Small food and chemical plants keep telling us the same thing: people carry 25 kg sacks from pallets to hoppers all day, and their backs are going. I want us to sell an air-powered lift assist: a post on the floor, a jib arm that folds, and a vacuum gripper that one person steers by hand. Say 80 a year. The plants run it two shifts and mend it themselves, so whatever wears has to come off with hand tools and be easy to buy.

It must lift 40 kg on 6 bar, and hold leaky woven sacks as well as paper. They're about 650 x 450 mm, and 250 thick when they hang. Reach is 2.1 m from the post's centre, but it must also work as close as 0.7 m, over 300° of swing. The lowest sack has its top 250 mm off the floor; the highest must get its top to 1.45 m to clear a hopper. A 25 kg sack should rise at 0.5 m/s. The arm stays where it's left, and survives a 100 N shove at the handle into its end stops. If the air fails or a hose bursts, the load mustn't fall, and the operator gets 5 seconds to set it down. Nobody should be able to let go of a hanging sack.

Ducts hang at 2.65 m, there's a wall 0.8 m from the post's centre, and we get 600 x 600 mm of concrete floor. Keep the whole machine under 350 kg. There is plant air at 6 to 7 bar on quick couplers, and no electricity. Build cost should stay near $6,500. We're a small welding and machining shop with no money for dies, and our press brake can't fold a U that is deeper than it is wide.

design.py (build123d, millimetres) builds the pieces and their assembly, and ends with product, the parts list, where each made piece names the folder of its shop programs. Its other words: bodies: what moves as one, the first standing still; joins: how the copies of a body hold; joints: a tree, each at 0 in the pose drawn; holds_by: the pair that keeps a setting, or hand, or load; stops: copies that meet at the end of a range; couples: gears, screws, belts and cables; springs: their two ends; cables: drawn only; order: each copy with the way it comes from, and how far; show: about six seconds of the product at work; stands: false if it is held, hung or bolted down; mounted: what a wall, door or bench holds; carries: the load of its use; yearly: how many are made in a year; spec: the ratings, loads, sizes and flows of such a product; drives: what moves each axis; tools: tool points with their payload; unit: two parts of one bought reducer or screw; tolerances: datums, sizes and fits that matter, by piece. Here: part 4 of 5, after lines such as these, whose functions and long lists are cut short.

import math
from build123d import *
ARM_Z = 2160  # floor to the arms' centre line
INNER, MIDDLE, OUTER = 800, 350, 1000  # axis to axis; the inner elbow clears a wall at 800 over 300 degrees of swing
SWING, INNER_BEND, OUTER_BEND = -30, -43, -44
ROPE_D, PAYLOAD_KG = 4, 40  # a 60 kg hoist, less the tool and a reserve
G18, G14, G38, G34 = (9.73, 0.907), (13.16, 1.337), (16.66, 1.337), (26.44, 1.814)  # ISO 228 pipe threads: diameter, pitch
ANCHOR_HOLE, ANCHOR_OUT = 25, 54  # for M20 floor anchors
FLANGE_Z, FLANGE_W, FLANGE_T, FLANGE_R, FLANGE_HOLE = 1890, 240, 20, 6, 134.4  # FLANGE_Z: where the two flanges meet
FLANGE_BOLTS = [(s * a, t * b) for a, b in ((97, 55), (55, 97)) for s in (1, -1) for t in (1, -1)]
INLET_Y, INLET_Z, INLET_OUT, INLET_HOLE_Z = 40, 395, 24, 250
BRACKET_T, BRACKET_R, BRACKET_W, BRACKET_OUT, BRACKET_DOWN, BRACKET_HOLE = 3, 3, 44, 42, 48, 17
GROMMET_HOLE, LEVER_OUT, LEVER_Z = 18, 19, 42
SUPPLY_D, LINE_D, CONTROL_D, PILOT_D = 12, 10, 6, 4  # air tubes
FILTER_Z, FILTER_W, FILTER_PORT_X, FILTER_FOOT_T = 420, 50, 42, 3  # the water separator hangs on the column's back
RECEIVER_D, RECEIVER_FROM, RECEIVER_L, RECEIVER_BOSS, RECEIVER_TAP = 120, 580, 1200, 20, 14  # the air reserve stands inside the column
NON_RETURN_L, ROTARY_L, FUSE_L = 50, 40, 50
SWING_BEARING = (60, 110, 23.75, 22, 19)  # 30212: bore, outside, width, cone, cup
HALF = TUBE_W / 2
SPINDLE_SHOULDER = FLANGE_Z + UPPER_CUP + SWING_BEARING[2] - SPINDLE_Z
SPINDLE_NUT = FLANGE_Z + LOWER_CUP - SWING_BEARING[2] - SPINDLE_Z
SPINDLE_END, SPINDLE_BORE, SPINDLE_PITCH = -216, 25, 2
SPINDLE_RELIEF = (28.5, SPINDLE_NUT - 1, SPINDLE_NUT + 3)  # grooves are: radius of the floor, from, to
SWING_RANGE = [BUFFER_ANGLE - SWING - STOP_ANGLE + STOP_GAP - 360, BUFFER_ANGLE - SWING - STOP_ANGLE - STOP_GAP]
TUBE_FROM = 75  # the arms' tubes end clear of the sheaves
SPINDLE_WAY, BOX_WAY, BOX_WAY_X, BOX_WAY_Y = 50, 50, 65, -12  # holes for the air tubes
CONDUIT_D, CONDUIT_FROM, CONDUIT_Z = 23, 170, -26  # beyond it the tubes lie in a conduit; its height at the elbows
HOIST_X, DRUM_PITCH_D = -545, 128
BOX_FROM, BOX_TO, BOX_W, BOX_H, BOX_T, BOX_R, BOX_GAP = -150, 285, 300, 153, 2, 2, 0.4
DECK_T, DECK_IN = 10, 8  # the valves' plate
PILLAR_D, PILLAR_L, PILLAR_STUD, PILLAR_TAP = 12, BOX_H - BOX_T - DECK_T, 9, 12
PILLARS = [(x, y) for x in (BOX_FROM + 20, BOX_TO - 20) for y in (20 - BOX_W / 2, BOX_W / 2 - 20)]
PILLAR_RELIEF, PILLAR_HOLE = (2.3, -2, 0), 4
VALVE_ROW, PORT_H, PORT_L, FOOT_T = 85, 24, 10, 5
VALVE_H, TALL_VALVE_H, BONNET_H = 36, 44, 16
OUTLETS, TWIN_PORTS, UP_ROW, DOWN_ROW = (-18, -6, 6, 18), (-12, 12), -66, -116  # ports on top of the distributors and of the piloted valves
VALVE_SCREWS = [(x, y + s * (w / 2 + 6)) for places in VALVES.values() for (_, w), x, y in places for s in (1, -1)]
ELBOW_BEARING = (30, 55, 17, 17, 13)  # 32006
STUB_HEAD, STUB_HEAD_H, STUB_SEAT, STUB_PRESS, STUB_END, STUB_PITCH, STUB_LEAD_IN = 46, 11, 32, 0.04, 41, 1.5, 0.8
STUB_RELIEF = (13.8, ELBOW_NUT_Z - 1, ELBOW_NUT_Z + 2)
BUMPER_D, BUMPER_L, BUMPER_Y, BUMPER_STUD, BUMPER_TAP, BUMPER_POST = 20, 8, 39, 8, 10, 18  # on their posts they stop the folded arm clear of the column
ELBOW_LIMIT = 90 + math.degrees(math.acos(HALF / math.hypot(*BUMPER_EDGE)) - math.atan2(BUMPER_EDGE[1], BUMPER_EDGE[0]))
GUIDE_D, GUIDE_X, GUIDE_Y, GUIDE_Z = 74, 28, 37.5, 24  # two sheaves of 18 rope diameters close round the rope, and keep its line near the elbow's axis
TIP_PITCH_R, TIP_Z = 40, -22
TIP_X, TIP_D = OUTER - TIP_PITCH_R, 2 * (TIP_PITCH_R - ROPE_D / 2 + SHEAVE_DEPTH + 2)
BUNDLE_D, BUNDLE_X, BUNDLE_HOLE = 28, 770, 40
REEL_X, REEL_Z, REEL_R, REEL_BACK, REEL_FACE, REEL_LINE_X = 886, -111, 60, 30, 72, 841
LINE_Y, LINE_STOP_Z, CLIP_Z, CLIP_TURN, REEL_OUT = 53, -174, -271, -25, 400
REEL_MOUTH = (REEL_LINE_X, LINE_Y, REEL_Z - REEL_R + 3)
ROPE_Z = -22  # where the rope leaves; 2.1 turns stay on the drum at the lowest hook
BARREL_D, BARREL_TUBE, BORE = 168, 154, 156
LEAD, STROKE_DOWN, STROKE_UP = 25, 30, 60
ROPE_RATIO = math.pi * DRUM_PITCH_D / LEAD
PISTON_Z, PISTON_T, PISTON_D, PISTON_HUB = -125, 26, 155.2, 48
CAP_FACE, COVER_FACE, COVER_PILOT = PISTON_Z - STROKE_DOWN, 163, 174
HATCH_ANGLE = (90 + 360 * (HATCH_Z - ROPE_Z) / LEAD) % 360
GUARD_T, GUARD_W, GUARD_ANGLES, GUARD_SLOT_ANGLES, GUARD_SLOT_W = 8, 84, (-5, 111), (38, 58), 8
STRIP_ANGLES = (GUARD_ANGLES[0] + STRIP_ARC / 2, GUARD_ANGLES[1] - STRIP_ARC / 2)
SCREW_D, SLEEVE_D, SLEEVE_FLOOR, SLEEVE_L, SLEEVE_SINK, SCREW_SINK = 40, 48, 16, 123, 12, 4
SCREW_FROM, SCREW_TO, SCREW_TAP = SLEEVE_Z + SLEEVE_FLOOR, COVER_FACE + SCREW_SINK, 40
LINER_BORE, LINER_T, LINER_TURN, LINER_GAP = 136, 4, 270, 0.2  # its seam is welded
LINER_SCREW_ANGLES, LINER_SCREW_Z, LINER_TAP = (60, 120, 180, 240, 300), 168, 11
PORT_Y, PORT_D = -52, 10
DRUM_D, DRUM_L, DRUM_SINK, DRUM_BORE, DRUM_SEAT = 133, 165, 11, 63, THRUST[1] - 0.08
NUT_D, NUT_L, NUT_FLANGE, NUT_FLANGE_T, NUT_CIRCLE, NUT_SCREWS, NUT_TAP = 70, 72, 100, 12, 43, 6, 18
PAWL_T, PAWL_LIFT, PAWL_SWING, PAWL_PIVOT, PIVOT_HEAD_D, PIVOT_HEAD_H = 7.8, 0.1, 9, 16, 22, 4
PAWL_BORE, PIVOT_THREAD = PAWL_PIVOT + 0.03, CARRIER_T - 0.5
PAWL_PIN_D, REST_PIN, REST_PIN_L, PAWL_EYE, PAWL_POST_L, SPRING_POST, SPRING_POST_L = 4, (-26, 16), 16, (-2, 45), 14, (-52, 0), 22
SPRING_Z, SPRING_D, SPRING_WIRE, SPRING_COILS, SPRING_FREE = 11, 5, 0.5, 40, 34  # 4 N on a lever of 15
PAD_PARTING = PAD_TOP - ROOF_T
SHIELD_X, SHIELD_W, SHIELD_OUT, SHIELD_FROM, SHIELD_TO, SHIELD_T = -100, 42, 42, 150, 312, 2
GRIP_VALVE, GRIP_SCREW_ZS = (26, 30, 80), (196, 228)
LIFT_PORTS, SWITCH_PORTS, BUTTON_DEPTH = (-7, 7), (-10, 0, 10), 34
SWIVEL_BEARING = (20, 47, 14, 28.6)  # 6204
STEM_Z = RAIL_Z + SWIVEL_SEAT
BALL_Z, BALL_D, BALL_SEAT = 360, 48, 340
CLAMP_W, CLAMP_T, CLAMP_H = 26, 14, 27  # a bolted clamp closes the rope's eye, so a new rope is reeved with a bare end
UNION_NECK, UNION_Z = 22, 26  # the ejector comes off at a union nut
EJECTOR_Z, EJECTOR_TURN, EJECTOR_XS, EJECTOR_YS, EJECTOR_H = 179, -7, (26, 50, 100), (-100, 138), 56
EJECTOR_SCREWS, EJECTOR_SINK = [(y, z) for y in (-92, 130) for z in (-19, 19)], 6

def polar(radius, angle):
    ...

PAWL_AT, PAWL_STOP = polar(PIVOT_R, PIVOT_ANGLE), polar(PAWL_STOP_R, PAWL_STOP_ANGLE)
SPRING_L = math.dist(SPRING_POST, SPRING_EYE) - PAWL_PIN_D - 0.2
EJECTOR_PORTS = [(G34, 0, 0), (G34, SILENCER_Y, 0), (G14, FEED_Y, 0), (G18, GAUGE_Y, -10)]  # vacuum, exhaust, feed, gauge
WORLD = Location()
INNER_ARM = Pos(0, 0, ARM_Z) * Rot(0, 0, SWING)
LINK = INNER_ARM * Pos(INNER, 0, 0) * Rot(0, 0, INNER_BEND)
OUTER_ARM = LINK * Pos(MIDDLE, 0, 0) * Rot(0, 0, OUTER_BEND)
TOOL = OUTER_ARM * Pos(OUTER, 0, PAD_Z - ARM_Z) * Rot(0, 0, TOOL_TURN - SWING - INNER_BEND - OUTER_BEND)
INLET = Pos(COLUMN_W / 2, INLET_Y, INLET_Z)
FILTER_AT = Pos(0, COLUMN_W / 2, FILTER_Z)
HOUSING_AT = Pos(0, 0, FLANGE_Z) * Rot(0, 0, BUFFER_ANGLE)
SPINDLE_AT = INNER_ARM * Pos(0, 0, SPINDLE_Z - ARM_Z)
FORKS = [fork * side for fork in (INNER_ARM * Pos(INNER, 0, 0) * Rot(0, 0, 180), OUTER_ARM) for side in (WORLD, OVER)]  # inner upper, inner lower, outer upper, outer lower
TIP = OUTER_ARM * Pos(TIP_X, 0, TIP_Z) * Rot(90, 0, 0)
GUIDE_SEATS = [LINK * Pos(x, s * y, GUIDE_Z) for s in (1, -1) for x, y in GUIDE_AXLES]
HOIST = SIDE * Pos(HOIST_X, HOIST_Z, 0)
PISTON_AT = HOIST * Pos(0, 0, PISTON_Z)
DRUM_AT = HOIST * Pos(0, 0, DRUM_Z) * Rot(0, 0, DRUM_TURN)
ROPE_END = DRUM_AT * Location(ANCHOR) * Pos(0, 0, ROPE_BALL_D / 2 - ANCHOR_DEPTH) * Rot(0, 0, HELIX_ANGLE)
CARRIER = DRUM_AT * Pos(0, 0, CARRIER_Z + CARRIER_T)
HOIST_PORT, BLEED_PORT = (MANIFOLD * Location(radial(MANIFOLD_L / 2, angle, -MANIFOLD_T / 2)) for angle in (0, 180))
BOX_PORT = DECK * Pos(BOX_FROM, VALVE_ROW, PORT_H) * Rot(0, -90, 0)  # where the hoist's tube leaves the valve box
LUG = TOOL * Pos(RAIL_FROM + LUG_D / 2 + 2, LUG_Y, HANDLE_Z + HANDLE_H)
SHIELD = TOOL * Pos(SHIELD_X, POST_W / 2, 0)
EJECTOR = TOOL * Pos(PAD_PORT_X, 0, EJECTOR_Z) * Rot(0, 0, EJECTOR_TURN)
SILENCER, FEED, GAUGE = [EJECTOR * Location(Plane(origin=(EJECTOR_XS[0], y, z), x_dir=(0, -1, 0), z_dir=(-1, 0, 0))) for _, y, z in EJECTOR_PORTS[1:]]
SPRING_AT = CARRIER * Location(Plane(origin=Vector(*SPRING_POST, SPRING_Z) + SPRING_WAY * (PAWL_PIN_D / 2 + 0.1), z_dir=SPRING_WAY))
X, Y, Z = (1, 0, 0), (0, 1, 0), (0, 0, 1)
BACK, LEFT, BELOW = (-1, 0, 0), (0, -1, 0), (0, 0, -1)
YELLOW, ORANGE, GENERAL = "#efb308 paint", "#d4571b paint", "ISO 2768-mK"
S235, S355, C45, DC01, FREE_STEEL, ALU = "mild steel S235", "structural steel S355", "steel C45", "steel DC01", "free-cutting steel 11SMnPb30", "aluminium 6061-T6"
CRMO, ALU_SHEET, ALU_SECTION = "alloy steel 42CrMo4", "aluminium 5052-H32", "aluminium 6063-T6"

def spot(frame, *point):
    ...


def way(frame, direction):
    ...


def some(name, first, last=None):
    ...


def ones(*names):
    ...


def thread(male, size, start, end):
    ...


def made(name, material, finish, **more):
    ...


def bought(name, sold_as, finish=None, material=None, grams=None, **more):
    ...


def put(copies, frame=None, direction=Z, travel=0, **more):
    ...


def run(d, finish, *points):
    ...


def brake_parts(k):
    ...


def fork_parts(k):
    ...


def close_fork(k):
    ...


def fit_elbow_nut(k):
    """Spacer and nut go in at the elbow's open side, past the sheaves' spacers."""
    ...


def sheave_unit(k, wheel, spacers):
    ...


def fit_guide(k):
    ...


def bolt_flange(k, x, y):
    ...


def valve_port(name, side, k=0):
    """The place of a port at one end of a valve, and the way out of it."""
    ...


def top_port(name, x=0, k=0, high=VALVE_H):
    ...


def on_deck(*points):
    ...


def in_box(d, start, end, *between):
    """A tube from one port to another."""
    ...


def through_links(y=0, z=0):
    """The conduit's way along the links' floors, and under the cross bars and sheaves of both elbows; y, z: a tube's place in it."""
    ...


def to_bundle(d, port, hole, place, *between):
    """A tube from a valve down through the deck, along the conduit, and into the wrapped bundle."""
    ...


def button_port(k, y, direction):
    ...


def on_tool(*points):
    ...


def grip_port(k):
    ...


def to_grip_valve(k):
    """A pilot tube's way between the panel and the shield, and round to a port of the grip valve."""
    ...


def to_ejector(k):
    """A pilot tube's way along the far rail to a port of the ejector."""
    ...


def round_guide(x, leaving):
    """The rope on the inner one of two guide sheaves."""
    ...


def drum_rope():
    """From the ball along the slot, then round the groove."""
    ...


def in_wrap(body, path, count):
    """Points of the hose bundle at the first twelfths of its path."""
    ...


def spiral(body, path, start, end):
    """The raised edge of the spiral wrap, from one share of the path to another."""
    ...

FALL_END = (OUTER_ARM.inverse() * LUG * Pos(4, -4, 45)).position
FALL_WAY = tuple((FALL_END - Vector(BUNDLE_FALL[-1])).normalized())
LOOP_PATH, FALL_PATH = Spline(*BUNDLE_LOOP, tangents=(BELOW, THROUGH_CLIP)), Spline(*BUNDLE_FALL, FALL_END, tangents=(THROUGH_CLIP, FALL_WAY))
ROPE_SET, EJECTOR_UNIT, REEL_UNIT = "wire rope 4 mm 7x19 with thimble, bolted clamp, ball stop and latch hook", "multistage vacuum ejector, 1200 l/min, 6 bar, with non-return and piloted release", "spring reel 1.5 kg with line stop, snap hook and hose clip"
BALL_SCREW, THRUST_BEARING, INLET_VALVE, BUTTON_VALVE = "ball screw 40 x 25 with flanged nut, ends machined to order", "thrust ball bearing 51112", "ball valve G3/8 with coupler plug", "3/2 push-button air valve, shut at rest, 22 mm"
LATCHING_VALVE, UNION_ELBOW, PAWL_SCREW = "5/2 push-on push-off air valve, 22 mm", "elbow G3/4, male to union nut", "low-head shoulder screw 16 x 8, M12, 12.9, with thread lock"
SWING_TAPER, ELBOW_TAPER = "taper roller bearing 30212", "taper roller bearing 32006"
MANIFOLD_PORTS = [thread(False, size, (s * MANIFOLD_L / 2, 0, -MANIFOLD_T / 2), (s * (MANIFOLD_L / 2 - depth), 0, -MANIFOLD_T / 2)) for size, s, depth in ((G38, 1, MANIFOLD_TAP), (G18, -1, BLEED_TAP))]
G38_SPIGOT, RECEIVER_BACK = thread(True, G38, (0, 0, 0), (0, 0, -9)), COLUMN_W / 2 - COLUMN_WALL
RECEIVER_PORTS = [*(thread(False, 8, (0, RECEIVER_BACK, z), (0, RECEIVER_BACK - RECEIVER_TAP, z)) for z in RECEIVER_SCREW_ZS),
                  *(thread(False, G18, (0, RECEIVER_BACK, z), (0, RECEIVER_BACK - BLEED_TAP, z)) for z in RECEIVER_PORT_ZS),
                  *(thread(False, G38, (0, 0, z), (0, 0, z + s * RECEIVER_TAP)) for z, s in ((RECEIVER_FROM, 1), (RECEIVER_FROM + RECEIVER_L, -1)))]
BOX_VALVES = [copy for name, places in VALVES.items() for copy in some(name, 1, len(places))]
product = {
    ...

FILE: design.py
    "pieces": {
        **made("Base plate", S235, YELLOW), **made("Column", S235, YELLOW), **made("Gusset", S235, YELLOW), **made("Flange", S235, YELLOW), **made("Inlet bracket", DC01, YELLOW),
        **made("Swing housing", S355, YELLOW), **made("Spindle flange", S355, YELLOW), **made("Spindle", S355, YELLOW, threads=[thread(True, (SWING_BEARING[0], SPINDLE_PITCH), (0, 0, SPINDLE_END), (0, 0, SPINDLE_RELIEF[1]))]),
        **made("Stop pin", CRMO, "zinc steel"), **made("Arm pad", S235, YELLOW),
        **made("Inner arm tube", S235, YELLOW), **made("Rear plate", S235, YELLOW), **made("Hoist bracket", S235, YELLOW), **made("Box bar", S235, YELLOW), **made("Rope pipe", S235, YELLOW), **made("Cross bar", S235, YELLOW),
        **made("Valve box", DC01, YELLOW), **made("Box lid", DC01, YELLOW),
        **made("Valve deck", ALU_SHEET, "aluminium", threads=[thread(False, 6, (x, y, 0), (x, y, DECK_T)) for x, y in PILLARS]),
        **made("Lid pillar", FREE_STEEL, "zinc steel", threads=[thread(True, 6, (0, 0, -PILLAR_STUD), (0, 0, PILLAR_RELIEF[1]))]),
        **made("Fork pad", S235, YELLOW), **made("Fork plate", S235, YELLOW),
        **made("Stub pin", CRMO, "blackened steel", threads=[thread(True, (ELBOW_BEARING[0], STUB_PITCH), (0, 0, STUB_END), (0, 0, STUB_RELIEF[1]))]),
        **made("Link tube", S235, YELLOW), **made("Link plate", S235, YELLOW), **made("Dust ring", "felt", "dark grey felt"), **made("Brake pad", "phenolic laminate", "brown plastic"),
        **made("Guide sheave", C45, "zinc steel"), **made("Guide spacer", FREE_STEEL, "blackened steel"), **made("Top spacer", FREE_STEEL, "blackened steel"), **made("Cone spacer", FREE_STEEL, "blackened steel"),
        **made("Outer arm tube", S235, YELLOW), **made("Tip sheave", C45, "zinc steel"), **made("Tip axle", CRMO, "blackened steel"), **made("Tip spacer", FREE_STEEL, "blackened steel"), **made("Tip cover", DC01, YELLOW), **made("Tip strap", DC01, "zinc steel"),
        **made("Barrel", S355, YELLOW), **made("Hanger", S235, YELLOW), **made("Air cap", ALU, "aluminium"), **made("End cover", ALU, "aluminium", inside="black paint"),
        **made("Screw sleeve", "stainless steel 303", "stainless steel"), **made("Piston", ALU, "aluminium"), **made("Drum", "acetal (POM)", "white plastic"), **made("Liner", S355, "zinc steel"),
        **made("Pawl carrier", S355, "zinc steel"), **made("Pawl", C45, "blackened steel"), **made("Pawl spring", "stainless steel 304", "stainless steel"),
        **made("Rope guide", "acetal (POM)", "black plastic"), **made("Guide strip", DC01, "zinc steel"), **made("Manifold", ALU, "aluminium", threads=MANIFOLD_PORTS),
        **made("Swivel stem", C45, "zinc steel"), **made("Swivel collar", FREE_STEEL, "zinc steel"), **made("Swivel housing", FREE_STEEL, "#b9a273 zinc"), **made("Swivel cap", FREE_STEEL, "zinc steel"),
        **made("Pad shell", "aluminium A356", ORANGE), **made("Pad seal", "foam", "black foam"), **made("Pad filter", "felt", "white felt"), **made("Pad grid", "stainless steel 304", "stainless steel"),
        **made("Tool plate", S235, YELLOW), **made("Tool rail", ALU_SECTION, YELLOW), **made("Post", ALU_SECTION, YELLOW), **made("Post cap", ALU_SHEET, YELLOW), **made("Handle", ALU_SECTION, YELLOW),
        **made("Button panel", ALU_SHEET, YELLOW), **made("Hose lug", ALU_SHEET, YELLOW), **made("Valve shield", ALU_SHEET, YELLOW),

        **bought("Anchor washer", "ISO7089 M20"), **bought("Anchor nut", "ISO4032 M20"), **bought("Flange bolt", "ISO4017 M12x60"), **bought("Flange nut", "ISO7040 M12"),
        **bought("Bracket screw", "ISO7380 M6x10"), **bought("Spindle screw", "ISO4762 M10x35", "zinc steel"), **bought("Box screw", "ISO4762 M8x20"), **bought("Valve screw", "ISO4762 M5x12"),
        **bought("Lid screw", "ISO7380 M6x10"), **bought("Fork dowel", "ISO2338 8x36"), **bought("Fork washer", "ISO7089 M12"), **bought("Fork screw", "ISO4762 M12x40", "zinc steel"),
        **bought("Sheave screw", "ISO4762 M10x120"), **bought("Cover screw", "ISO7380 M5x10", "zinc steel"), **bought("Reel screw", "ISO7380 M5x10", "zinc steel"),
        **bought("Strap screw", "ISO7380 M5x8", "zinc steel"), **bought("Filter screw", "ISO7380 M6x10"), **bought("Receiver screw", "ISO7380 M8x16"),
        **bought("Hoist bolt", "ISO4762 M12x35", "blackened steel"), **bought("Hoist nut", "ISO7040 M12", "blackened steel"), **bought("Barrel screw", "ISO7380 M6x16"), **bought("Centre washer", "ISO7089 M16"),
        **bought("Centre bolt", "ISO4017 M16x80"), **bought("Key pin", "ISO2338 5x16"), **bought("Liner screw", "ISO7380 M5x12"), **bought("Guide screw", "ISO7380 M6x16"),
        **bought("Manifold screw", "ISO4762 M6x35"), **bought("Nut screw", "ISO10642 M6x35"), **bought("Pawl pin", "ISO2338 4x16"), **bought("Swivel screw", "ISO4762 M6x75", "zinc steel"),
        **bought("Grid screw", "ISO7380 M5x12"), **bought("Rail screw", "ISO4762 M6x55", "zinc steel"), **bought("Grip valve screw", "ISO4762 M3x40"), **bought("Ejector screw", "ISO4762 M4x50"),
        **bought("Cap O-ring", "ORING 150x3.5"), **bought("Sleeve O-ring", "ORING 43x3"), **bought("Manifold O-ring", "ORING 13x2"),
        **bought("Piston seal", "pneumatic U-cup piston seal 156x144x8", "black rubber", "rubber NBR", 22), **bought("Rod seal", "pneumatic U-cup rod seal 48x56x6", "black rubber", "rubber NBR", 4),
        **bought("Sheave bearing inner", "BEARING 6200"), **bought("Sheave bearing outer", "BEARING 6200"), **bought("Swivel bearing inner", "BEARING 6204"), **bought("Swivel bearing outer", "BEARING 6204"),
        **bought("Swing bearing cup", SWING_TAPER, "steel", "steel", 300), **bought("Swing bearing cone", SWING_TAPER, "steel", "steel", 580),
        **bought("Elbow bearing cup", ELBOW_TAPER, "steel", "steel", 55), **bought("Elbow bearing cone", ELBOW_TAPER, "steel", "steel", 115),
        **bought("Thrust bearing washer", THRUST_BEARING, "steel", "steel", 100), **bought("Thrust bearing race", THRUST_BEARING, "steel", "steel", 170),
        # Brake, liner and stop screws go in with thread lock
        **bought("Brake screw", "ISO4026 M12x10"), **bought("Brake spring", "eight disc springs DIN 2093 A10, in series", "blackened steel", "spring steel", 2, flexible=True),
        **bought("Sheave circlip", "circlip DIN 472 30x1.2", "blackened steel", "spring steel", 2, flexible=True),
        **bought("Lip seal", "shaft seal 70x110x10", "black rubber", "rubber NBR", 60), **bought("Shim", "shim ring DIN 988 30x42x1", "steel", "steel", 5),
        **bought("Guide band", "piston guide tape 8 x 1.5", "brown plastic", "PTFE", 12, flexible=True),
        **bought("Spindle nut", "self-locking bearing nut M60x2", "steel", "steel", 170, threads=[thread(False, (SWING_BEARING[0], SPINDLE_PITCH), (0, 0, 0), (0, 0, 11))]),
        **bought("Elbow nut", "self-locking bearing nut M30x1.5", "steel", "steel", 45, threads=[thread(False, (ELBOW_BEARING[0], STUB_PITCH), (0, 0, 0), (0, 0, 7))]),
        # Only the end of each stud that stands above the floor is drawn and weighed
        **bought("Anchor stud", "bonded anchor stud M20", "zinc steel", "steel", 130, threads=[thread(True, 20, (0, 0, 0), (0, 0, ANCHOR_OUT))]),
        **bought("Swing peg", "ISO2338 16x40"), **bought("Stop screw", "ISO7380 M6x30"), **bought("Swing buffer", "polyurethane cap 16x22x25, 90 Shore A", "white plastic", "rubber", 6),
        **bought("Elbow buffer", "polyurethane buffer 20x8, 90 Shore A, on a steel plate with M6 stud", "black rubber", "rubber", 8, threads=[thread(True, 6, (0, 0, 0), (0, 0, -BUMPER_STUD))]),
        **bought("Buffer post", "hexagon spacer bolt M6 x 18, male and female", "blackened steel", "steel", 20,
                 threads=[thread(True, 6, (0, 0, 0), (0, 0, -BUMPER_STUD)), thread(False, 6, (0, 0, BUMPER_POST), (0, 0, BUMPER_POST - BUMPER_TAP))]),
        **bought("Column grommet", "grommet 12x18x6", "black rubber", "rubber", 2), **bought("Box fitting", "push-in fitting G3/8 female for 10 mm tube", "black plastic", "brass", 35, threads=[thread(False, G38, (0, 0, 0), (0, 0, -14))]),
        **bought("Arm grommet", "grommet 44x50x5", "black rubber", "rubber", 6), **bought("Bundle grommet", "grommet 32x40x5", "black rubber", "rubber", 6), **bought("Hatch plug", "blanking plug 20", "black rubber", "rubber", 4),
        **bought("Inlet valve", INLET_VALVE, "brass", "brass", 240, threads=[thread(True, G38, (0, 0, 0), (0, 0, -15))]), **bought("Inlet lever", INLET_VALVE, "red plastic", "steel", 20),
        **bought("Inlet fitting", "push-in fitting G3/8 female for 12 mm tube", "black plastic", "brass", 35, threads=[thread(False, G38, (0, 0, 0), (0, 0, -14))]),
        **bought("Hoist fitting", "push-in fitting G3/8 for 10 mm tube", "nickel", "brass", 30, threads=[G38_SPIGOT]),
        **bought("Air filter", "air filter and water separator G1/2, 5 micron, 10 bar, with automatic drain and push-in elbows", "light grey paint", "aluminium", 420),
        **bought("Air receiver", "air receiver 12 l, 11 bar, 120 x 1200, with mounting bosses", "aluminium", "aluminium", 4200, threads=RECEIVER_PORTS),
        **bought("Non-return valve", "non-return valve G3/8 for 12 mm tube", "nickel", "brass", 80, threads=[G38_SPIGOT]),
        **bought("Rotary fitting", "rotary push-in fitting G3/8 for 12 mm tube", "nickel", "brass", 80, threads=[G38_SPIGOT]),
        **bought("Air fuse", "hose rupture valve G3/8, shuts at 600 l/min out of its spigot's port", "aluminium", "aluminium", 50, threads=[G38_SPIGOT, thread(False, G38, (0, 0, FUSE_L), (0, 0, FUSE_L - 12))]),
        **bought("Bleed valve", "bleed valve G1/8 with knurled screw", "brass", "brass", 25, threads=[thread(True, G18, (0, 0, 0), (0, 0, -7))]),
        **bought("Safety valve", "safety relief valve G1/8, 10 bar", "brass", "brass", 35, threads=[thread(True, G18, (0, 0, 0), (0, 0, -7))]),
        **bought("Distributor", "air distributor block, 6 ports", "aluminium", "aluminium", 130), **bought("Check valve", "non-return valve G3/8 with a take-off at its outlet", "aluminium", "aluminium", 140),
        **bought("Booster", "pilot-operated relieving precision air regulator G3/8, 1:1, 10 bar", "light grey paint", "aluminium", 450),
        **bought("Precision regulator", "precision air regulator 0.1 to 8 bar", "light grey paint", "aluminium", 300), **bought("Selector valve", "vacuum-piloted 3/2 selector valve G3/8", "aluminium", "aluminium", 200),
        **bought("Memory valve", "2/2 poppet valve with two pilots and off-delay, shut at rest", "aluminium", "aluminium", 130), **bought("Lift valve", "air-piloted 2/2 poppet valve G1/8, shut at rest", "aluminium", "aluminium", 80),
        **bought("Speed valve", "needle valve G1/8 with lock nut", "aluminium", "aluminium", 70), **bought("Set-down valve", "adjustable 3/2 sequence valve, open at rest", "aluminium", "aluminium", 100),
        **bought("Whistle", "low-pressure warning whistle, adjustable", "aluminium", "aluminium", 100),
        **bought("Grip valve", "5/2 valve G1/4 with two air pilots and two take-offs at its inlet", "aluminium", "aluminium", 160),
        **bought("Button valve", BUTTON_VALVE, "black plastic", "PA6", 50), **bought("Lift button", BUTTON_VALVE, "chrome", "zinc", 15),
        **bought("Grip switch", LATCHING_VALVE, "black plastic", "PA6", 60), **bought("Grip button", LATCHING_VALVE, "#e03a14 plastic", "zinc", 15),
        **bought("Hose reel", REEL_UNIT, "white paint", "aluminium", 650), **bought("Line stop", REEL_UNIT, "black rubber", "rubber", 3), **bought("Snap hook", REEL_UNIT, "chrome", "steel", 14),
        **bought("Hose clip", REEL_UNIT, "white plastic", "PA6", 6), **bought("Bundle tie", "hose clip 28 x 8", "white plastic", "PA6", 3),
        **bought("Ball screw", BALL_SCREW, "steel", "steel", 2700, threads=[thread(False, 16, (0, 0, SCREW_TO), (0, 0, SCREW_TO - SCREW_TAP)), thread(False, 16, (0, 0, SCREW_FROM), (0, 0, SCREW_FROM + SCREW_TAP))]),
        **bought("Ball nut", BALL_SCREW, "steel", "steel", 1900),
        **bought("Spring anchor", "grooved pin with neck DIN 1469 4x22", "blackened steel", "steel", 2), **bought("Pawl post", "grooved pin with neck DIN 1469 4x14", "blackened steel", "steel", 1),
        **bought("Pawl pivot", PAWL_SCREW, "blackened steel", "steel", 29, threads=[thread(True, 12, (0, 0, 0), (0, 0, -PIVOT_THREAD))]),
        **bought("Pawl stop", PAWL_SCREW, "blackened steel", "steel", 29, threads=[thread(True, 12, (0, 0, 0), (0, 0, -PIVOT_THREAD))]),
        **bought("Rope ball", "ball terminal for 4 mm wire rope, swaged", "steel", "steel", 2), **bought("Ball stop", ROPE_SET, "black rubber", "rubber", 70),
        **bought("Thimble", ROPE_SET, "zinc steel", "steel", 85), **bought("Hook", ROPE_SET, "zinc steel", "steel", 130),
        **bought("Eye nut", "eye nut DIN 582 M10, with thread lock", "brass", "steel", 90, threads=[thread(False, 10, (0, 0, 0), (0, 0, 11))]),
        **bought("Vacuum nipple", "hexagon nipple G3/4", "brass", "brass", 130, threads=[thread(True, G34, (0, 0, 0), (0, 0, -16)), thread(True, G34, (0, 0, 10), (0, 0, UNION_Z))]),
        **bought("Union nut", UNION_ELBOW, "brass", "brass", 55, threads=[thread(False, G34, (0, 0, UNION_Z - 12), (0, 0, UNION_Z + 3))]),
        **bought("Vacuum elbow", UNION_ELBOW, "brass", "brass", 260, threads=[thread(True, G34, (EJECTOR_XS[0], 0, 0), (EJECTOR_XS[0] + 14, 0, 0))]),
        **bought("Ejector head", EJECTOR_UNIT, "#3fb98a plastic", "PPS-GF40", 300,
                 threads=[*(thread(False, size, (EJECTOR_XS[0], y, z), (EJECTOR_XS[0] + 18, y, z)) for size, y, z in EJECTOR_PORTS),
                          *(thread(False, 4, (EJECTOR_XS[1], y, z), (EJECTOR_XS[1] - 10, y, z)) for y, z in EJECTOR_SCREWS)]),
        **bought("Ejector body", EJECTOR_UNIT, "black plastic", "PPS-GF40", 520),
        **bought("Silencer", "exhaust silencer G3/4", "#3c3d44 plastic", "PP", 90, threads=[thread(True, G34, (0, 0, 0), (0, 0, -14))]),
        **bought("Feed elbow", "push-in elbow G1/4 for 10 mm tube", "black plastic", "brass", 35, threads=[thread(True, G14, (0, 0, 0), (0, 0, -10))]),
        **bought("Vacuum gauge", "vacuum gauge 28 mm, G1/8", "chrome", "brass", 30, threads=[thread(True, G18, (0, 0, 0), (0, 0, -8))]),
        **bought("Sack", "filled sack, 25 kg", "white plastic", "HDPE", 25000, prop=True),
    },
    "bodies": {
        "column": ones("Base plate"),
        "inner arm": [*ones("Spindle", "Spindle flange", "Spindle nut", "Stop pin", "Stop screw", "Arm grommet", "Arm pad", "Inner arm tube", "Rear plate", "Rope pipe", "Cross bar", "Valve box", "Valve deck", "Box lid",
                            "Box fitting", "Barrel", "Air cap", "Cap O-ring", "End cover", "Ball screw", "Screw sleeve", "Sleeve O-ring", "Liner", "Rope guide", "Hatch plug", "Manifold",
                            "Manifold O-ring", "Air fuse", "Hoist fitting"), "Bleed valve-2", "Air fuse-2", "Hoist fitting-2", *BOX_VALVES,
                      *(copy for name, count in {"Swing bearing cone": 2, "Spindle screw": 8, "Hoist bracket": 2, "Box bar": 2, "Box screw": 4, "Valve screw": len(VALVE_SCREWS),
                                                 "Lid pillar": 4, "Lid screw": 4, "Hanger": 2, "Hoist bolt": 4, "Hoist nut": 4, "Barrel screw": 4, "Centre washer": 2, "Centre bolt": 2, "Key pin": 2,
                                                 "Liner screw": len(LINER_SCREW_ANGLES), "Guide strip": 2, "Guide screw": 2, "Manifold screw": 4}.items() for copy in some(name, 1, count)),
                      *fork_parts(1), *fork_parts(2), *brake_parts(5), *brake_parts(6)],
        "middle link": ["Link tube-1", *some("Cross bar", 2, 3), *some("Link plate", 1, 2), *some("Elbow bearing cup", 1, 4), *some("Dust ring", 1, 4), *some("Sheave screw", 1, 4), *some("Guide spacer", 1, 4), *some("Top spacer", 1, 4), *some("Sheave bearing inner", 1, 4)],
        "outer arm": [*ones("Outer arm tube", "Tip cover", "Tip strap", "Bundle grommet", "Hose reel", "Reel screw"), "Cross bar-4", "Sheave bearing inner-5", *some("Tip axle", 1, 2), *some("Tip spacer", 1, 2),
                      *some("Cover screw", 1, 8), *some("Strap screw", 1, 2), *fork_parts(3), *fork_parts(4)],
        **{f"guide sheave {k}": [f"Guide sheave-{k}", f"Sheave bearing outer-{k}", f"Sheave circlip-{k}"] for k in range(1, 5)},
        "tip sheave": ["Tip sheave-1", "Sheave bearing outer-5", "Sheave circlip-5"],
        "piston": ones("Piston", "Piston seal", "Rod seal", "Guide band", "Thrust bearing washer"),
        "drum": [*ones("Drum", "Thrust bearing race", "Rope ball", "Ball nut", "Pawl carrier", "Pawl pivot", "Pawl stop", "Pawl spring"), *some("Nut screw", 1, NUT_SCREWS), *ones("Pawl pin", "Spring anchor")],
        "pawl": ones("Pawl", "Pawl post"),
        "hook": [*ones("Ball stop", "Thimble", "Hook", "Eye nut", "Swivel stem", "Swivel collar"), *some("Swivel bearing inner", 1, 2)],
        "tool": [*ones("Swivel housing", "Swivel cap", "Pad shell", "Pad seal", "Pad filter", "Pad grid", "Tool plate", "Post", "Post cap", "Handle", "Button panel", "Hose lug", "Bundle tie", "Grip switch", "Grip button",
                       "Valve shield", "Grip valve", "Vacuum nipple", "Union nut", "Vacuum elbow", "Ejector head", "Ejector body", "Silencer", "Feed elbow", "Vacuum gauge", "Sack"),
                 *(copy for name, count in {"Swivel bearing outer": 2, "Swivel screw": 4, "Grid screw": 4, "Tool rail": 2, "Rail screw": 6, "Button valve": 2, "Lift button": 2,
                                            "Grip valve screw": 2, "Ejector screw": 4}.items() for copy in some(name, 1, count))],
        "shut-off lever": ones("Inlet lever"),
        "hose hanger": ones("Line stop", "Snap hook", "Hose clip"),
    },
    "joins": [
        # MAG fillet welds, and a groove weld on the spindle; TIG on the aluminium handle frame
        *([a, b, "weld"] for a, others in {
            "Column-1": ["Base plate-1", "Flange-1", *some("Gusset", 1, 4)], "Base plate-1": some("Gusset", 1, 4), "Swing housing-1": ["Flange-2"], "Spindle-1": ["Spindle flange-1"],
            "Inner arm tube-1": ["Arm pad-1", "Rear plate-1", "Cross bar-1", *some("Box bar", 1, 2), *some("Fork pad", 1, 2)], "Rear plate-1": ["Rope pipe-1", *some("Hoist bracket", 1, 2)],
            "Link tube-1": [*some("Link plate", 1, 2), *some("Cross bar", 2, 3)], "Outer arm tube-1": [*some("Fork pad", 3, 4), "Cross bar-4"], "Barrel-1": some("Hanger", 1, 2),
            "Post-1": [*some("Tool rail", 1, 2), "Post cap-1"], "Handle-1": [*some("Tool rail", 1, 2), "Post-1", "Button panel-1", "Hose lug-1"]}.items() for b in others),
        *([copy, "Swing housing-1", "press"] for copy in (*some("Swing bearing cup", 1, 2), "Lip seal-1", "Swing peg-1")), ["Swing buffer-1", "Swing peg-1", "press"],
        *([f"Stub pin-{k}", f"Fork plate-{k}", "press"] for k in range(1, 5)),
        *([f"Elbow bearing cup-{k}", f"Link plate-{2 - k % 2}", "press"] for k in range(1, 5)),
        *([f"Fork dowel-{k}", f"Fork pad-{(k + 1) // 2}", "press"] for k in range(1, 9)),
        *([f"Sheave bearing outer-{k}", wheel, "press"] for k, wheel in enumerate([*some("Guide sheave", 1, 4), "Tip sheave-1"], 1)),
        *([pin, "End cover-1", "press"] for pin in some("Key pin", 1, 2)), *([pin, "Pawl carrier-1", "press"] for pin in ones("Pawl pin", "Spring anchor")),
        ["Pawl post-1", "Pawl-1", "press"], ["Hatch plug-1", "Barrel-1", "press"],
        # The thrust washer has a bearing's light fit, and the rope's pull keeps it seated
        ["Thrust bearing washer-1", "Piston-1", "press"], ["Thrust bearing race-1", "Drum-1", "press"],
        ["Hook-1", "Eye nut-1", "linked"], ["Thimble-1", "Hook-1", "linked"], ["Ball stop-1", "Thimble-1", "rests"], ["Snap hook-1", "Hose clip-1", "linked"], ["Pad seal-1", "Pad shell-1", "glue"],
    ],

    "joints": [
        {"name": "swing", "type": "hinge", "on": "column", "moves": "inner arm", "at": spot(SPINDLE_AT, 0, 0, (SPINDLE_SHOULDER + SPINDLE_NUT) / 2), "axis": Z, "range": [round(a, 1) for a in SWING_RANGE], "holds_by": ["Brake pad-5", "Swing housing-1"]},
        *({"name": name, "type": "hinge", "on": a, "moves": b, "at": spot(frame, 0, 0, 0), "axis": Z, "range": [round(s * ELBOW_LIMIT - bend, 1) for s in (-1, 1)], "holds_by": [f"Brake pad-{k}", "Link plate-1"]}
          for name, a, b, frame, bend, k in (("inner elbow", "inner arm", "middle link", LINK, INNER_BEND, 1), ("outer elbow", "middle link", "outer arm", OUTER_ARM, OUTER_BEND, 3))),
        {"name": "piston", "type": "slide", "on": "inner arm", "moves": "piston", "at": spot(PISTON_AT, 0, 0, PISTON_T / 2), "axis": way(HOIST, Z), "range": [-STROKE_DOWN, STROKE_UP]},
        {"name": "drum", "type": "hinge", "on": "piston", "moves": "drum", "at": spot(DRUM_AT, 0, 0, DRUM_SINK), "axis": way(HOIST, Z)},
        {"name": "hoist", "type": "cord", "on": "outer arm", "moves": "hook", "at": spot(OUTER_ARM, OUTER, 0, TIP_Z), "axis": BELOW, "range": [round(-STROKE_UP * ROPE_RATIO), round(STROKE_DOWN * ROPE_RATIO)]},
        # The bearings turn all round, and the hose bundle ends the travel at about 180 each way
        {"name": "swivel", "type": "hinge", "on": "hook", "moves": "tool", "at": spot(TOOL, 0, 0, STEM_Z + SWIVEL_BEARING[2]), "axis": Z, "holds_by": "hand"},
        # It trips at 1.5 m/s of rope, and slides on the liner until it finds a slot
        {"name": "pawl", "type": "hinge", "on": "drum", "moves": "pawl", "at": spot(CARRIER, *PAWL_AT, PAWL_T / 2), "axis": way(HOIST, BELOW), "range": [0, PAWL_SWING]},
        *({"name": f"guide sheave {k}", "type": "hinge", "on": "middle link", "moves": f"guide sheave {k}", "at": spot(GUIDE_SEATS[k - 1], 0, 0, 0), "axis": Z} for k in range(1, 5)),
        {"name": "tip sheave", "type": "hinge", "on": "outer arm", "moves": "tip sheave", "at": spot(TIP, 0, 0, 0), "axis": way(TIP, Z)},
        {"name": "shut-off", "type": "hinge", "on": "column", "moves": "shut-off lever", "at": spot(INLET, INLET_OUT + LEVER_OUT, 0, LEVER_Z), "axis": X, "range": [0, 90], "holds_by": ones("Inlet valve", "Inlet lever")},
        # The reel's own spring bears the bundle, whose pull draws the line out
        {"name": "reel line", "type": "cord", "on": "outer arm", "moves": "hose hanger", "at": spot(OUTER_ARM, *REEL_MOUTH), "axis": BELOW, "range": [0, REEL_OUT], "holds_by": "load"},
    ],
    "stops": [
        *({"joint": "swing", "at": round(a, 1), "between": ["Stop pin-1", "Swing buffer-1"]} for a in SWING_RANGE),
        *({"joint": name, "at": round(s * ELBOW_LIMIT - bend, 1), "between": [f"Elbow buffer-{k}", "Link plate-1"]}
          for name, bend, s, k in (("inner elbow", INNER_BEND, -1, 2), ("inner elbow", INNER_BEND, 1, 1), ("outer elbow", OUTER_BEND, -1, 5), ("outer elbow", OUTER_BEND, 1, 6))),
        {"joint": "piston", "at": -STROKE_DOWN, "between": ["Piston-1", "Air cap-1"]}, {"joint": "piston", "at": STROKE_UP, "between": ["Piston-1", "Liner-1"]},
        {"joint": "pawl", "at": 0, "between": ["Pawl-1", "Pawl pin-1"]}, {"joint": "pawl", "at": PAWL_SWING, "between": ["Pawl-1", "Pawl stop-1"]},
    ],
    "couples": [
        {"follows": "drum", "drive": "piston", "ratio": 360 / LEAD, "between": ["Ball nut-1", "Ball screw-1"], "unit": True},
        {"follows": "hoist", "drive": "drum", "ratio": -math.pi * DRUM_PITCH_D / 360, "drum": "Drum-1"},
    ],
    "springs": [{"copy": "Pawl spring-1", "from": ["drum", spot(CARRIER, *SPRING_POST, SPRING_Z)], "to": ["pawl", spot(SPRING_AT, 0, 0, SPRING_L)]}],
    # 6 and 7 bar on the ring between bore and sleeve; 60 mm/s at the piston is 58 m/min at the hook.
    # With the lip seals' and the screw's friction, the tool and a 25 kg sack rise at 4.1 bar, and the full payload at 5.6.
    "drives": [{"joint": "piston", "by": ["Barrel-1", "Piston-1"], "rated": round(0.6 * math.pi / 4 * (BORE ** 2 - SLEEVE_D ** 2), -2), "peak": round(0.7 * math.pi / 4 * (BORE ** 2 - SLEEVE_D ** 2), -2), "speed": 60}],
    "tools": [{"on": "Pad seal-1", "at": spot(TOOL, 0, 0, 0), "payload_kg": PAYLOAD_KG}],
    # The machine has no electrics. One rail: air at 6 to 7 bar, from the coupler and ball valve on the column.
    # Supply, 12 mm: inlet - filter and water separator - non-return valve - receiver with its safety valve - rotary fitting - spindle - distributor 1.
    # Lift supply, 10 mm: distributor 1 - selector - check valve. Only the pad's vacuum gives it the full pressure; an empty tool gets the regulator's 2.5 bar.
    # Hoist, 10 mm: check valve - booster - distributor 2 - air fuse 2 - air fuse 1 - manifold - air cap. One fuse sits on the valve box and one on the hoist, and both shut if the tube between them bursts or pulls out.
    # Up, 6 mm: check valve - lift valve 1 - speed valve 1 - distributor 2. The needle (0.9 l/s per bar) gives 0.9 m/s, empty or with 25 kg, and 0.2 with 40 kg on 6 bar.
    # Down, 6 mm: distributor 2 - lift valve 2 - speed valve 2 - open air. The needle (0.4 l/s per bar) gives 0.4 m/s with any load.
    # Buttons, 4 mm: each sends the supply to its lift valve's pilot and to the memory valve's. All three valves shut without a signal, so a cut pilot tube stops the hoist.
    # Balance, 4 mm: distributor 2 - memory valve - the booster's pilot. When a button is let go, the pressure that carries the load is shut in, and the booster keeps it: any sack floats, with nothing to set.
    # Ejector, 10 mm: distributor 1 - links - bundle - grip valve - feed elbow. The grip valve stays where its last pilot left it; its second outlet works the ejector's release.
    # Grip, 4 mm: distributor 1 - set-down valve - bundle - latching switch - the grip valve's two pilots.
    # Interlock: the hoist's pressure shuts and vents the set-down valve above 1.6 bar (the tool alone takes 1.35). So the switch has no air while a sack hangs, and the hoist is unloaded before the sack is let go.
    # Loss of air: the whistle sounds under 5 bar, and the check valve holds the hoist. The receiver runs ejector and buttons for 7 s more; the down button lands a sack from the top in 3.5 s.
    # The bleed valves lower the hook by hand and empty hoist and receiver for service.
    # The tubes inside the wrapped bundle are drawn as one
    "cables": [
        run(ROPE_D, "steel", *drum_rope(), ("inner arm", HOIST, (0, DRUM_PITCH_D / 2, ROPE_Z), X), ("inner arm", INNER_ARM, (INNER - TUBE_FROM, -10, GUIDE_Z - 1), X), *round_guide(GUIDE_X, -1), *round_guide(MIDDLE - GUIDE_X, 1),
            ("outer arm", OUTER_ARM, (TUBE_FROM, -10, GUIDE_Z), X), ("outer arm", OUTER_ARM, (TIP_X, 0, TIP_Z + TIP_PITCH_R), X), ("outer arm", OUTER_ARM, (OUTER, 0, TIP_Z), BELOW),
            ("hook", TOOL, (0, 0, BALL_SEAT - CLAMP_H + 2), BELOW)),
        run(SUPPLY_D, "black plastic", ("column", INLET, (INLET_OUT, 0, -BRACKET_T - 32), BELOW), ("column", INLET, (INLET_OUT + 20, 0, INLET_HOLE_Z - INLET_Z + 42), BELOW),
            ("column", INLET, (2, 0, INLET_HOLE_Z - INLET_Z), BACK), ("column", WORLD, (62, INLET_Y, INLET_HOLE_Z), BACK), ("column", WORLD, (18, 30, INLET_HOLE_Z + 46), (0.1, -0.15, 1)),
            ("column", FILTER_AT, (FILTER_PORT_X - 4, -56, -44), (0.2, 0, 1)), *(("column", FILTER_AT, (FILTER_PORT_X, y, 0), Y) for y in (-12, 8))),
        run(SUPPLY_D, "black plastic", *(("column", FILTER_AT, (-FILTER_PORT_X, y, 0), LEFT) for y in (8, -12)), ("column", FILTER_AT, (-30, -58, 44), (0.45, -0.2, 1)), ("column", WORLD, (0, 0, RECEIVER_FROM - NON_RETURN_L), Z)),
        run(SUPPLY_D, "black plastic", ("inner arm", INNER_ARM, (0, 0, RECEIVER_FROM + RECEIVER_L + ROTARY_L - ARM_Z), Z), ("inner arm", SPINDLE_AT, (0, 0, SPINDLE_END), Z), ("inner arm", SPINDLE_AT, (0, 0, 6), Z),
            ("inner arm", INNER_ARM, (22, -15, -12), (0.8, -0.3, 1)), ("inner arm", INNER_ARM, (BOX_WAY_X - 13, BOX_WAY_Y, HALF - 6), Z),
            *on_deck(((BOX_WAY_X - 13, BOX_WAY_Y, 60), Z), ((120, -26, 126), X), ((205, -14, 122), (1, 0.15, -0.15)), ((260, 0, 70), BELOW), (valve_port("Distributor", 1)[0], BACK))),
        in_box(LINE_D, top_port("Distributor", OUTLETS[3]), valve_port("Selector valve", 1), ((222, 36, 100), (0.7, 1, 0)), ((250, 80, 62), (0, 0.3, -1))),
        *(in_box(LINE_D, valve_port(a, -1), valve_port(b, 1, k)) for a, b, k in (("Selector valve", "Check valve", 0), ("Check valve", "Booster", 0), ("Booster", "Distributor", 1))),
        in_box(LINE_D, valve_port("Distributor", -1, 1), ((BOX_FROM + BOX_T + 32, VALVE_ROW, PORT_H), X)),
        run(LINE_D, "black plastic", ("inner arm", BOX_PORT, (0, 0, FUSE_L + 20), Z), ("inner arm", HOIST_PORT, (0, 0, FUSE_L + 20), BELOW)),
        in_box(CONTROL_D, top_port("Distributor", OUTLETS[2]), valve_port("Precision regulator", 1), ((218, -38, 86), (1, -1, 0)), ((252, -82, 50), (0, -0.4, -1))),
        in_box(CONTROL_D, valve_port("Precision regulator", -1), top_port("Selector valve", TWIN_PORTS[0]), ((126, -76, 54), (0, 0.7, 1)), ((140, 36, 96), (0.3, 1, 0))),
        in_box(CONTROL_D, top_port("Check valve"), valve_port("Lift valve", 1), ((108, 30, 84), (0.1, -1, 0)), ((114, -52, 50), (0, -0.8, -1))),
        in_box(CONTROL_D, valve_port("Lift valve", -1), valve_port("Speed valve", 1)), in_box(CONTROL_D, valve_port("Lift valve", 1, 1), valve_port("Speed valve", -1, 1)),
        in_box(CONTROL_D, valve_port("Speed valve", -1), top_port("Distributor", OUTLETS[2], 1), ((-64, -48, 50), (0, 1, 0.9)), ((-68, 40, 90), Y)),
        in_box(CONTROL_D, top_port("Distributor", OUTLETS[1], 1), valve_port("Lift valve", -1, 1), ((-80, 36, 100), LEFT), ((-76, -60, 98), LEFT), ((-76, -110, 52), (0, -0.3, -1))),
        in_box(PILOT_D, top_port("Distributor", OUTLETS[3], 1), valve_port("Memory valve", -1), ((-64, 56, 72), (-0.4, -1, 0)), ((-78, 12, 42), (0, -1, -1))),
        in_box(PILOT_D, valve_port("Memory valve", 1), top_port("Booster", high=TALL_VALVE_H + BONNET_H), ((26, 10, 46), (0, 0.5, 1)), ((18, 56, 100), Y)),
        in_box(PILOT_D, top_port("Distributor", OUTLETS[0], 1), top_port("Set-down valve", high=VALVE_H + BONNET_H), ((-93, 56, 84), LEFT), ((-90, -40, 88), LEFT)),
        in_box(PILOT_D, top_port("Distributor", OUTLETS[0]), valve_port("Set-down valve", -1), ((120, 14, 108), BACK), ((-100, -30, 116), (-1, -0.4, -0.2)), ((-138, -62, 46), BELOW)),
        in_box(PILOT_D, top_port("Distributor", OUTLETS[1]), valve_port("Whistle", 1), ((164, -36, 78), (-0.3, -1, 0)), ((152, -108, 76), (0.1, -1, -0.3)), ((157, -120, 44), BELOW)),
        *(in_box(PILOT_D, top_port("Lift valve", TWIN_PORTS[0], k), top_port("Memory valve", TWIN_PORTS[1 - k]), middle) for k, middle in enumerate([((18, -33, 78), (-1, 1, 0)), ((-35, -58, 80), Y)])),
        to_bundle(LINE_D, valve_port("Distributor", -1), (11, -2), (0, -4), ((112, -6, PORT_H), (-1, -0.2, 0))),
        to_bundle(PILOT_D, top_port("Selector valve", TWIN_PORTS[1]), (2, 2), (6, 3), ((150, 66, 76), (-1, -0.6, 0)), ((72, -4, 50), (-0.4, -0.4, -1))),
        to_bundle(PILOT_D, top_port("Lift valve", TWIN_PORTS[1]), (7, -15), (2.2, 6.5), ((72, -46, 68), Y), ((72, -27, 44), BELOW)),
        to_bundle(PILOT_D, top_port("Lift valve", TWIN_PORTS[1], 1), (1, -17), (-2.2, 6.5), ((30, -72, 92), (1, 1, 0)), ((66, -29, 48), BELOW)),
        to_bundle(PILOT_D, valve_port("Set-down valve", 1), (-5, -15), (-6, 3), ((-46, -54, 42), (0.3, 0.6, 1)), ((10, -36, 66), X), ((60, -27, 30), BELOW)),
        run(CONDUIT_D, "black plastic", *through_links()),
        run(BUNDLE_D - 2, "black plastic", *in_wrap("outer arm", LOOP_PATH, 12), *in_wrap("hose hanger", FALL_PATH, 9),
            ("tool", OUTER_ARM, tuple(FALL_END), FALL_WAY), ("tool", LUG, (0, 0, 0), BELOW), ("tool", LUG, (0, 0, -14), BELOW)),
        spiral("outer arm", LOOP_PATH, 0.02, 0.91), spiral("hose hanger", FALL_PATH, 0.03, 0.8), spiral("tool", FALL_PATH, 0.8, 1),
        run(2, "steel", ("outer arm", OUTER_ARM, REEL_MOUTH, BELOW), ("hose hanger", OUTER_ARM, (REEL_LINE_X, LINE_Y, LINE_STOP_Z - 23), BELOW)),
        run(LINE_D, "black plastic", ("tool", LUG, (10, -4, 64), (0, 0.5, -1)), ("tool", SHIELD, (0, SHIELD_T + GRIP_VALVE[1] / 2, SHIELD_TO + 10), BELOW), ("tool", SHIELD, (0, SHIELD_T + GRIP_VALVE[1] / 2, sum(GRIP_SCREW_ZS) / 2 + GRIP_VALVE[2] / 2 + PORT_L), BELOW)),
        run(PILOT_D, "black plastic", ("tool", LUG, (0, -7, -14), BELOW), *on_tool(((-116, -22, 300), (0, -0.6, -1))), button_port(1, LIFT_PORTS[0], BACK)),
        run(PILOT_D, "black plastic", ("tool", LUG, (6, -5, -14), BELOW), *on_tool(((-112, -16, 318), (0, -1, -0.6))), button_port(0, LIFT_PORTS[0], BACK)),
        run(PILOT_D, "black plastic", button_port(0, LIFT_PORTS[1], X), *on_tool(((-106, -18, 308), (0.3, 1, -0.6)), ((-112, 20, 279), (-0.5, 1, -0.5))), *to_grip_valve(0)),
        run(PILOT_D, "black plastic", button_port(1, LIFT_PORTS[1], X), *on_tool(((-118, -14, 274), Y), ((-128, 20, 272), (-0.3, 1, -0.1))), *to_grip_valve(1)),
        run(PILOT_D, "black plastic", ("tool", LUG, (8, -2, -14), BELOW), *on_tool(((-114, 16, 322), (0, 0.9, -1))), button_port(2, SWITCH_PORTS[1], BACK)),
        run(PILOT_D, "black plastic", button_port(2, SWITCH_PORTS[0], X), *on_tool(((-124, 27, 286), BELOW)), *to_grip_valve(2)),
        run(PILOT_D, "black plastic", button_port(2, SWITCH_PORTS[2], X), *on_tool(((-113, 16, 300), (0, -0.5, -1)), ((-128, 12, 270), (-1, 0.5, -0.6))), *to_grip_valve(3)),
        run(PILOT_D, "black plastic", *on_tool((grip_port(4), Y), ((-92, 96, 156), (0.4, 0, -1)), ((-50, 80, 106), (1, -0.2, -0.2))), *to_ejector(0)),
        run(PILOT_D, "black plastic", ("tool", LUG, (-4, -4, -14), BELOW), *on_tool(((-136, 8, 292), (-0.4, 0.2, -1)), ((-156, 46, 255), (-0.2, 0.5, -1)), ((-148, 70, 170), BELOW), ((-90, 70, 104), X)), *to_ejector(1)),
        run(LINE_D, "black plastic", ("tool", SHIELD, (0, SHIELD_T + GRIP_VALVE[1] / 2, sum(GRIP_SCREW_ZS) / 2 - GRIP_VALVE[2] / 2 - PORT_L), BELOW), ("tool", TOOL, (-70, 84, 110), (1, 0.2, -0.6)),
            ("tool", TOOL, (100, 84, 84), X), ("tool", TOOL, (185, 15, 82), LEFT), ("tool", TOOL, (146, -50, 82), (-1, -0.1, 0)), ("tool", FEED, (0, -54, 18), Y)),
    ],
    "order": [
        put("Base plate-1"), put("Column-1", WORLD, Z, 50), put(some("Gusset", 1, 4), WORLD, Z, 50), put("Flange-1", WORLD, Z, 30),
        put(some("Anchor stud", 1, 8), WORLD, Z, 40), put(some("Anchor washer", 1, 8), WORLD, Z, 40), put(some("Anchor nut", 1, 8), WORLD, Z, 40),
        {"group": "receiver", "steps": [put("Air receiver-1"), put("Non-return valve-1", WORLD, BELOW, 15), put("Rotary fitting-1", WORLD, Z, 15)]},
        {"put": ["@receiver"], "path": [[0, -4.5, 0], [0, 0, FLANGE_Z - RECEIVER_FROM + 2 * NON_RETURN_L]]}, put([*some("Receiver screw", 1, 2), "Bleed valve-1", "Safety valve-1", *some("Column grommet", 2, 3)], WORLD, Y, 25),
        put("Air filter-1", WORLD, Y, 20), put(some("Filter screw", 1, 2), WORLD, Y, 15),
        put("Column grommet-1", WORLD, X, 15), put("Inlet bracket-1", WORLD, X, 20), put(some("Bracket screw", 1, 2), WORLD, X, 50),
        put(ones("Inlet valve", "Inlet lever"), WORLD, Z, 30), put("Inlet fitting-1", WORLD, BELOW, 20),
        {"group": "swing housing", "steps": [put("Flange-2"), put("Swing housing-1", WORLD, Z, 40), put("Swing peg-1", HOUSING_AT, X, 45), put("Swing buffer-1", HOUSING_AT, X, 40),
                                             put(ones("Swing bearing cup", "Swing bearing cone"), WORLD, Z, 50), put("Lip seal-1", WORLD, Z, 20)]},
        {"group": "inner arm", "steps": [
            put("Inner arm tube-1"), put("Arm pad-1", WORLD, BELOW, 20), put("Cross bar-1", INNER_ARM, Y, 110), put("Rear plate-1", INNER_ARM, BACK, 20), put("Rope pipe-1", INNER_ARM, BACK, 330), put(some("Hoist bracket", 1, 2), INNER_ARM, BACK, 20),
            put([*some("Box bar", 1, 2), "Fork pad-1"], WORLD, Z, 20), put("Fork pad-2", WORLD, BELOW, 20), *(put(some(name, 1, 4), INNER_ARM, X, 20) for name in ("Buffer post", "Elbow buffer")),
            {"group": "spindle", "steps": [put("Spindle-1"), put("Spindle flange-1", WORLD, Z, 40)]}, put("@spindle", WORLD, BELOW, 20),
            put([*some("Spindle screw", 1, 8), "Stop pin-1"], WORLD, BELOW, 45), put(ones("Stop screw", "Arm grommet"), WORLD, Z, 40), put("@swing housing", WORLD, BELOW, 220),
            put(["Swing bearing cup-2", "Swing bearing cone-2"], WORLD, BELOW, 60), put("Spindle nut-1", WORLD, BELOW, 25), *(put(copy, WORLD, Z, 50) for k in (5, 6) for copy in brake_parts(k))]},
        put("@inner arm", WORLD, Z, 40), *(step for k, place in enumerate(FLANGE_BOLTS, 1) for step in bolt_flange(k, *place)),
        {"group": "middle link", "steps": [
            put("Link tube-1"), put(some("Cross bar", 2, 3), LINK, Y, 110), put("Link plate-1", WORLD, Z, 20), put("Link plate-2", WORLD, BELOW, 20), *(step for k in range(1, 5) for step in fit_guide(k)),
            *(step for k in range(1, 5) for step in (put([f"Elbow bearing cup-{k}", f"Elbow bearing cone-{k}"], FORKS[k - 1], Z, 25), put(f"Dust ring-{k}", FORKS[k - 1], Z, 10)))]},
        *close_fork(2), put("@middle link", WORLD, Z, 40), *close_fork(1), *fit_elbow_nut(1), *fit_elbow_nut(2),
        {"group": "outer arm", "steps": [
            put("Outer arm tube-1"), put("Cross bar-4", OUTER_ARM, Y, 110), put("Fork pad-3", WORLD, Z, 20), put("Fork pad-4", WORLD, BELOW, 20), *(put(some(name, 5, 8), OUTER_ARM, BACK, 20) for name in ("Buffer post", "Elbow buffer")), *close_fork(3),
            sheave_unit(5, "Tip sheave-1", some("Tip spacer", 1, 2)), {"put": ["@sheave 5"], "path": [[0, 0, -TIP_Z], [130 * v for v in way(OUTER_ARM, X)]]}, put(some("Tip axle", 1, 2), TIP, Z, 110),
            put("Tip cover-1", OUTER_ARM, X, 150), put(some("Cover screw", 1, 4), OUTER_ARM, Y, 15), put(some("Cover screw", 5, 8), OUTER_ARM, LEFT, 15), put(ones("Bundle grommet", "Tip strap"), WORLD, BELOW, 25),
            put(some("Strap screw", 1, 2), WORLD, BELOW, 25), put(ones("Hose reel", "Line stop", "Snap hook", "Hose clip"), OUTER_ARM, Y, 60), put("Reel screw-1", OUTER_ARM, Y, 15)]},
        put("@outer arm", WORLD, Z, 40), *close_fork(4), *fit_elbow_nut(3), *fit_elbow_nut(4),
        {"group": "drum", "steps": [
            put("Drum-1"), put("Rope ball-1", ROPE_END, Z, 25), put(ones("Ball screw", "Ball nut"), HOIST, Z, 240), put("Pawl carrier-1", HOIST, Z, 110), put(some("Nut screw", 1, NUT_SCREWS), HOIST, Z, 45),
            put(ones("Pawl pin", "Spring anchor"), HOIST, Z, 20), {"group": "pawl", "steps": [put("Pawl-1"), put("Pawl post-1", HOIST, Z, 20)]}, put("@pawl", HOIST, Z, 20),
            put(ones("Pawl pivot", "Pawl stop"), HOIST, Z, 20), put("Pawl spring-1", HOIST, Z, 20), put("Thrust bearing race-1", HOIST, BELOW, 80)]},
        {"group": "cover", "steps": [
            put("End cover-1"), put(some("Key pin", 1, 2), HOIST, BELOW, 25), put("@drum", HOIST, BELOW, 20), put("Centre washer-2", HOIST, Z, 10), put("Centre bolt-2", HOIST, Z, 90),
            put("Liner-1", HOIST, BELOW, 340), *(put(f"Liner screw-{k}", HOIST, (*polar(1, LINER_TURN + a), 0), 20) for k, a in enumerate(LINER_SCREW_ANGLES, 1)),
            put("Screw sleeve-1", HOIST, BELOW, 130)]},
        {"group": "piston", "steps": [put("Piston-1"), put("Thrust bearing washer-1", HOIST, Z, 30), *(put(copy, in_place="opened") for copy in ones("Piston seal", "Rod seal", "Guide band"))]},
        {"group": "air cap", "steps": [
            put("Air cap-1"), put("Cap O-ring-1", in_place="opened"), put("Manifold O-ring-1", HOIST, BELOW, 10), put("Manifold-1", HOIST, BELOW, 20), put(some("Manifold screw", 1, 4), HOIST, BELOW, 45),
            put("Air fuse-1", HOIST, X, 20), put("Hoist fitting-1", HOIST, X, 20), put("Bleed valve-2", HOIST, BACK, 20)]},
        {"group": "hoist", "steps": [
            put("Barrel-1"), put(some("Hanger", 1, 2), HOIST, BACK, 40), put("@cover", HOIST, Z, 370), put("@piston", HOIST, BELOW, 110), put("Sleeve O-ring-1", in_place="opened"), put("@air cap", HOIST, BELOW, 40),
            put("Centre washer-1", HOIST, BELOW, 10), put("Centre bolt-1", HOIST, BELOW, 90), put(["Barrel screw-1", "Barrel screw-3"], HOIST, Y, 25), put(["Barrel screw-2", "Barrel screw-4"], HOIST, LEFT, 25),
            put("Rope guide-1", HOIST, (*polar(1, sum(GUARD_ANGLES) / 2), 0), 20), *(put(f"Guide {part}-{k}", HOIST, (*polar(1, a), 0), 20) for k, a in enumerate(STRIP_ANGLES, 1) for part in ("strip", "screw")),
            put("Hatch plug-1", HOIST, (*polar(1, HATCH_ANGLE), 0), 15)]},
        put("@hoist", WORLD, BELOW, 300), put(some("Hoist bolt", 1, 2), HOIST, Z, 40), put(some("Hoist nut", 1, 2), HOIST, BELOW, 22), put(some("Hoist bolt", 3, 4), HOIST, BELOW, 40), put(some("Hoist nut", 3, 4), HOIST, Z, 22),
        put("Valve box-1", WORLD, Z, 40), put("Valve deck-1", WORLD, Z, 160), put(some("Box screw", 1, 4), WORLD, Z, 170), put("Air fuse-2", INNER_ARM, BACK, 20), put("Box fitting-1", INNER_ARM, X, 20), put("Hoist fitting-2", INNER_ARM, BACK, 20),
        put(BOX_VALVES, WORLD, Z, 150), put(some("Valve screw", 1, len(VALVE_SCREWS)), WORLD, Z, 160),
        put(some("Lid pillar", 1, 4), WORLD, Z, 160), put("Box lid-1", WORLD, Z, 20), put(some("Lid screw", 1, 4), WORLD, Z, 15),
        {"group": "handle frame", "steps": [
            put("Post-1"), put("Post cap-1", WORLD, Z, 10), put("Tool rail-1", TOOL, LEFT, 20), put("Tool rail-2", TOOL, Y, 20), put("Handle-1", TOOL, BACK, 20), put("Button panel-1", TOOL, BACK, 20),
            put("Hose lug-1", TOOL, X, 20), put([*some("Button valve", 1, 2), "Grip switch-1"], TOOL, X, 20), put([*some("Lift button", 1, 2), "Grip button-1"], TOOL, BACK, 20), put("Valve shield-1", TOOL, Y, 20),
            put("Grip valve-1", TOOL, Y, 50), put(some("Grip valve screw", 1, 2), TOOL, Y, 50)]},
        {"group": "stem", "steps": [
            put("Swivel stem-1"), *(put([f"Swivel bearing inner-{k}", f"Swivel bearing outer-{k}"], WORLD, Z, 60) for k in (1, 2)), put("Swivel collar-1", WORLD, Z, 40)]},
        {"group": "ejector", "steps": [
            put("Ejector head-1"), put("Ejector body-1", EJECTOR, X, 20), put(some("Ejector screw", 1, 4), EJECTOR, X, 60), put(ones("Vacuum elbow", "Union nut"), EJECTOR, BACK, 25),
            *(put(copy, EJECTOR, BACK, 25) for copy in ones("Feed elbow", "Vacuum gauge", "Silencer"))]},
        {"group": "tool", "steps": [
            put("Pad shell-1"), put("Pad filter-1", WORLD, BELOW, 20), put("Pad grid-1", WORLD, BELOW, 20), put(some("Grid screw", 1, 4), WORLD, BELOW, 25), put("Pad seal-1", WORLD, BELOW, 20),
            put("Vacuum nipple-1", WORLD, Z, 20), put("Tool plate-1", WORLD, Z, 30), put("@handle frame", WORLD, Z, 30), put(some("Rail screw", 1, 6), WORLD, Z, 60), put("Swivel housing-1", WORLD, Z, 50), put("@stem", WORLD, Z, 50),
            put("Swivel cap-1", WORLD, Z, 40), put(some("Swivel screw", 1, 4), WORLD, Z, 85), put("Eye nut-1", WORLD, Z, 20), put("@ejector", WORLD, Z, 80), put("Bundle tie-1", WORLD, Z, 20)]},
        put("@tool", WORLD, BELOW, 50),
        put(ones("Hook", "Thimble", "Ball stop"), in_place="threaded"),
        put("Sack-1", WORLD, BELOW, 50),
    ],
    "show": [
        {"move": {"piston": -24, "reel line": 120}, "seconds": 0.8},
        {"move": {"piston": 22, "reel line": 0}, "seconds": 1.2},
        {"move": {"swing": -55, "inner elbow": 75, "outer elbow": 85, "swivel": 90}, "seconds": 1.6},
        {"move": {"piston": 0}, "seconds": 0.8},
        {"move": {"swing": 0, "inner elbow": 0, "outer elbow": 0, "swivel": 0}, "seconds": 1.6},
    ],
    "stands": False,
    "mounted": ["Base plate-1", *some("Anchor stud", 1, 8)],
    "carries": [{"on": ["Pad shell-1"], "newtons": round(PAYLOAD_KG * 9.81)}],
    "spec": {
        "grams": 296000,
        "flows": [{"of": "air", "bar": 6, "in": spot(HOIST_PORT, 0, 0, FUSE_L + 15), "out": spot(HOIST, 0, PORT_Y, CAP_FACE + 10), "bore": 8},
                  {"of": "air", "bar": 0.7, "in": spot(TOOL, 0, 0, PAD_PARTING - 10), "out": spot(EJECTOR, EJECTOR_XS[0] + 8, 0, 0), "bore": 16}],  # 0.7 bar of vacuum, given as a pressure
        "loads": [{"in": "Barrel-1", "bar": 7}, {"joint": "swing", "newton_metres": 300}, *({"joint": name, "newton_metres": 200} for name in ("inner elbow", "outer elbow"))],
    },
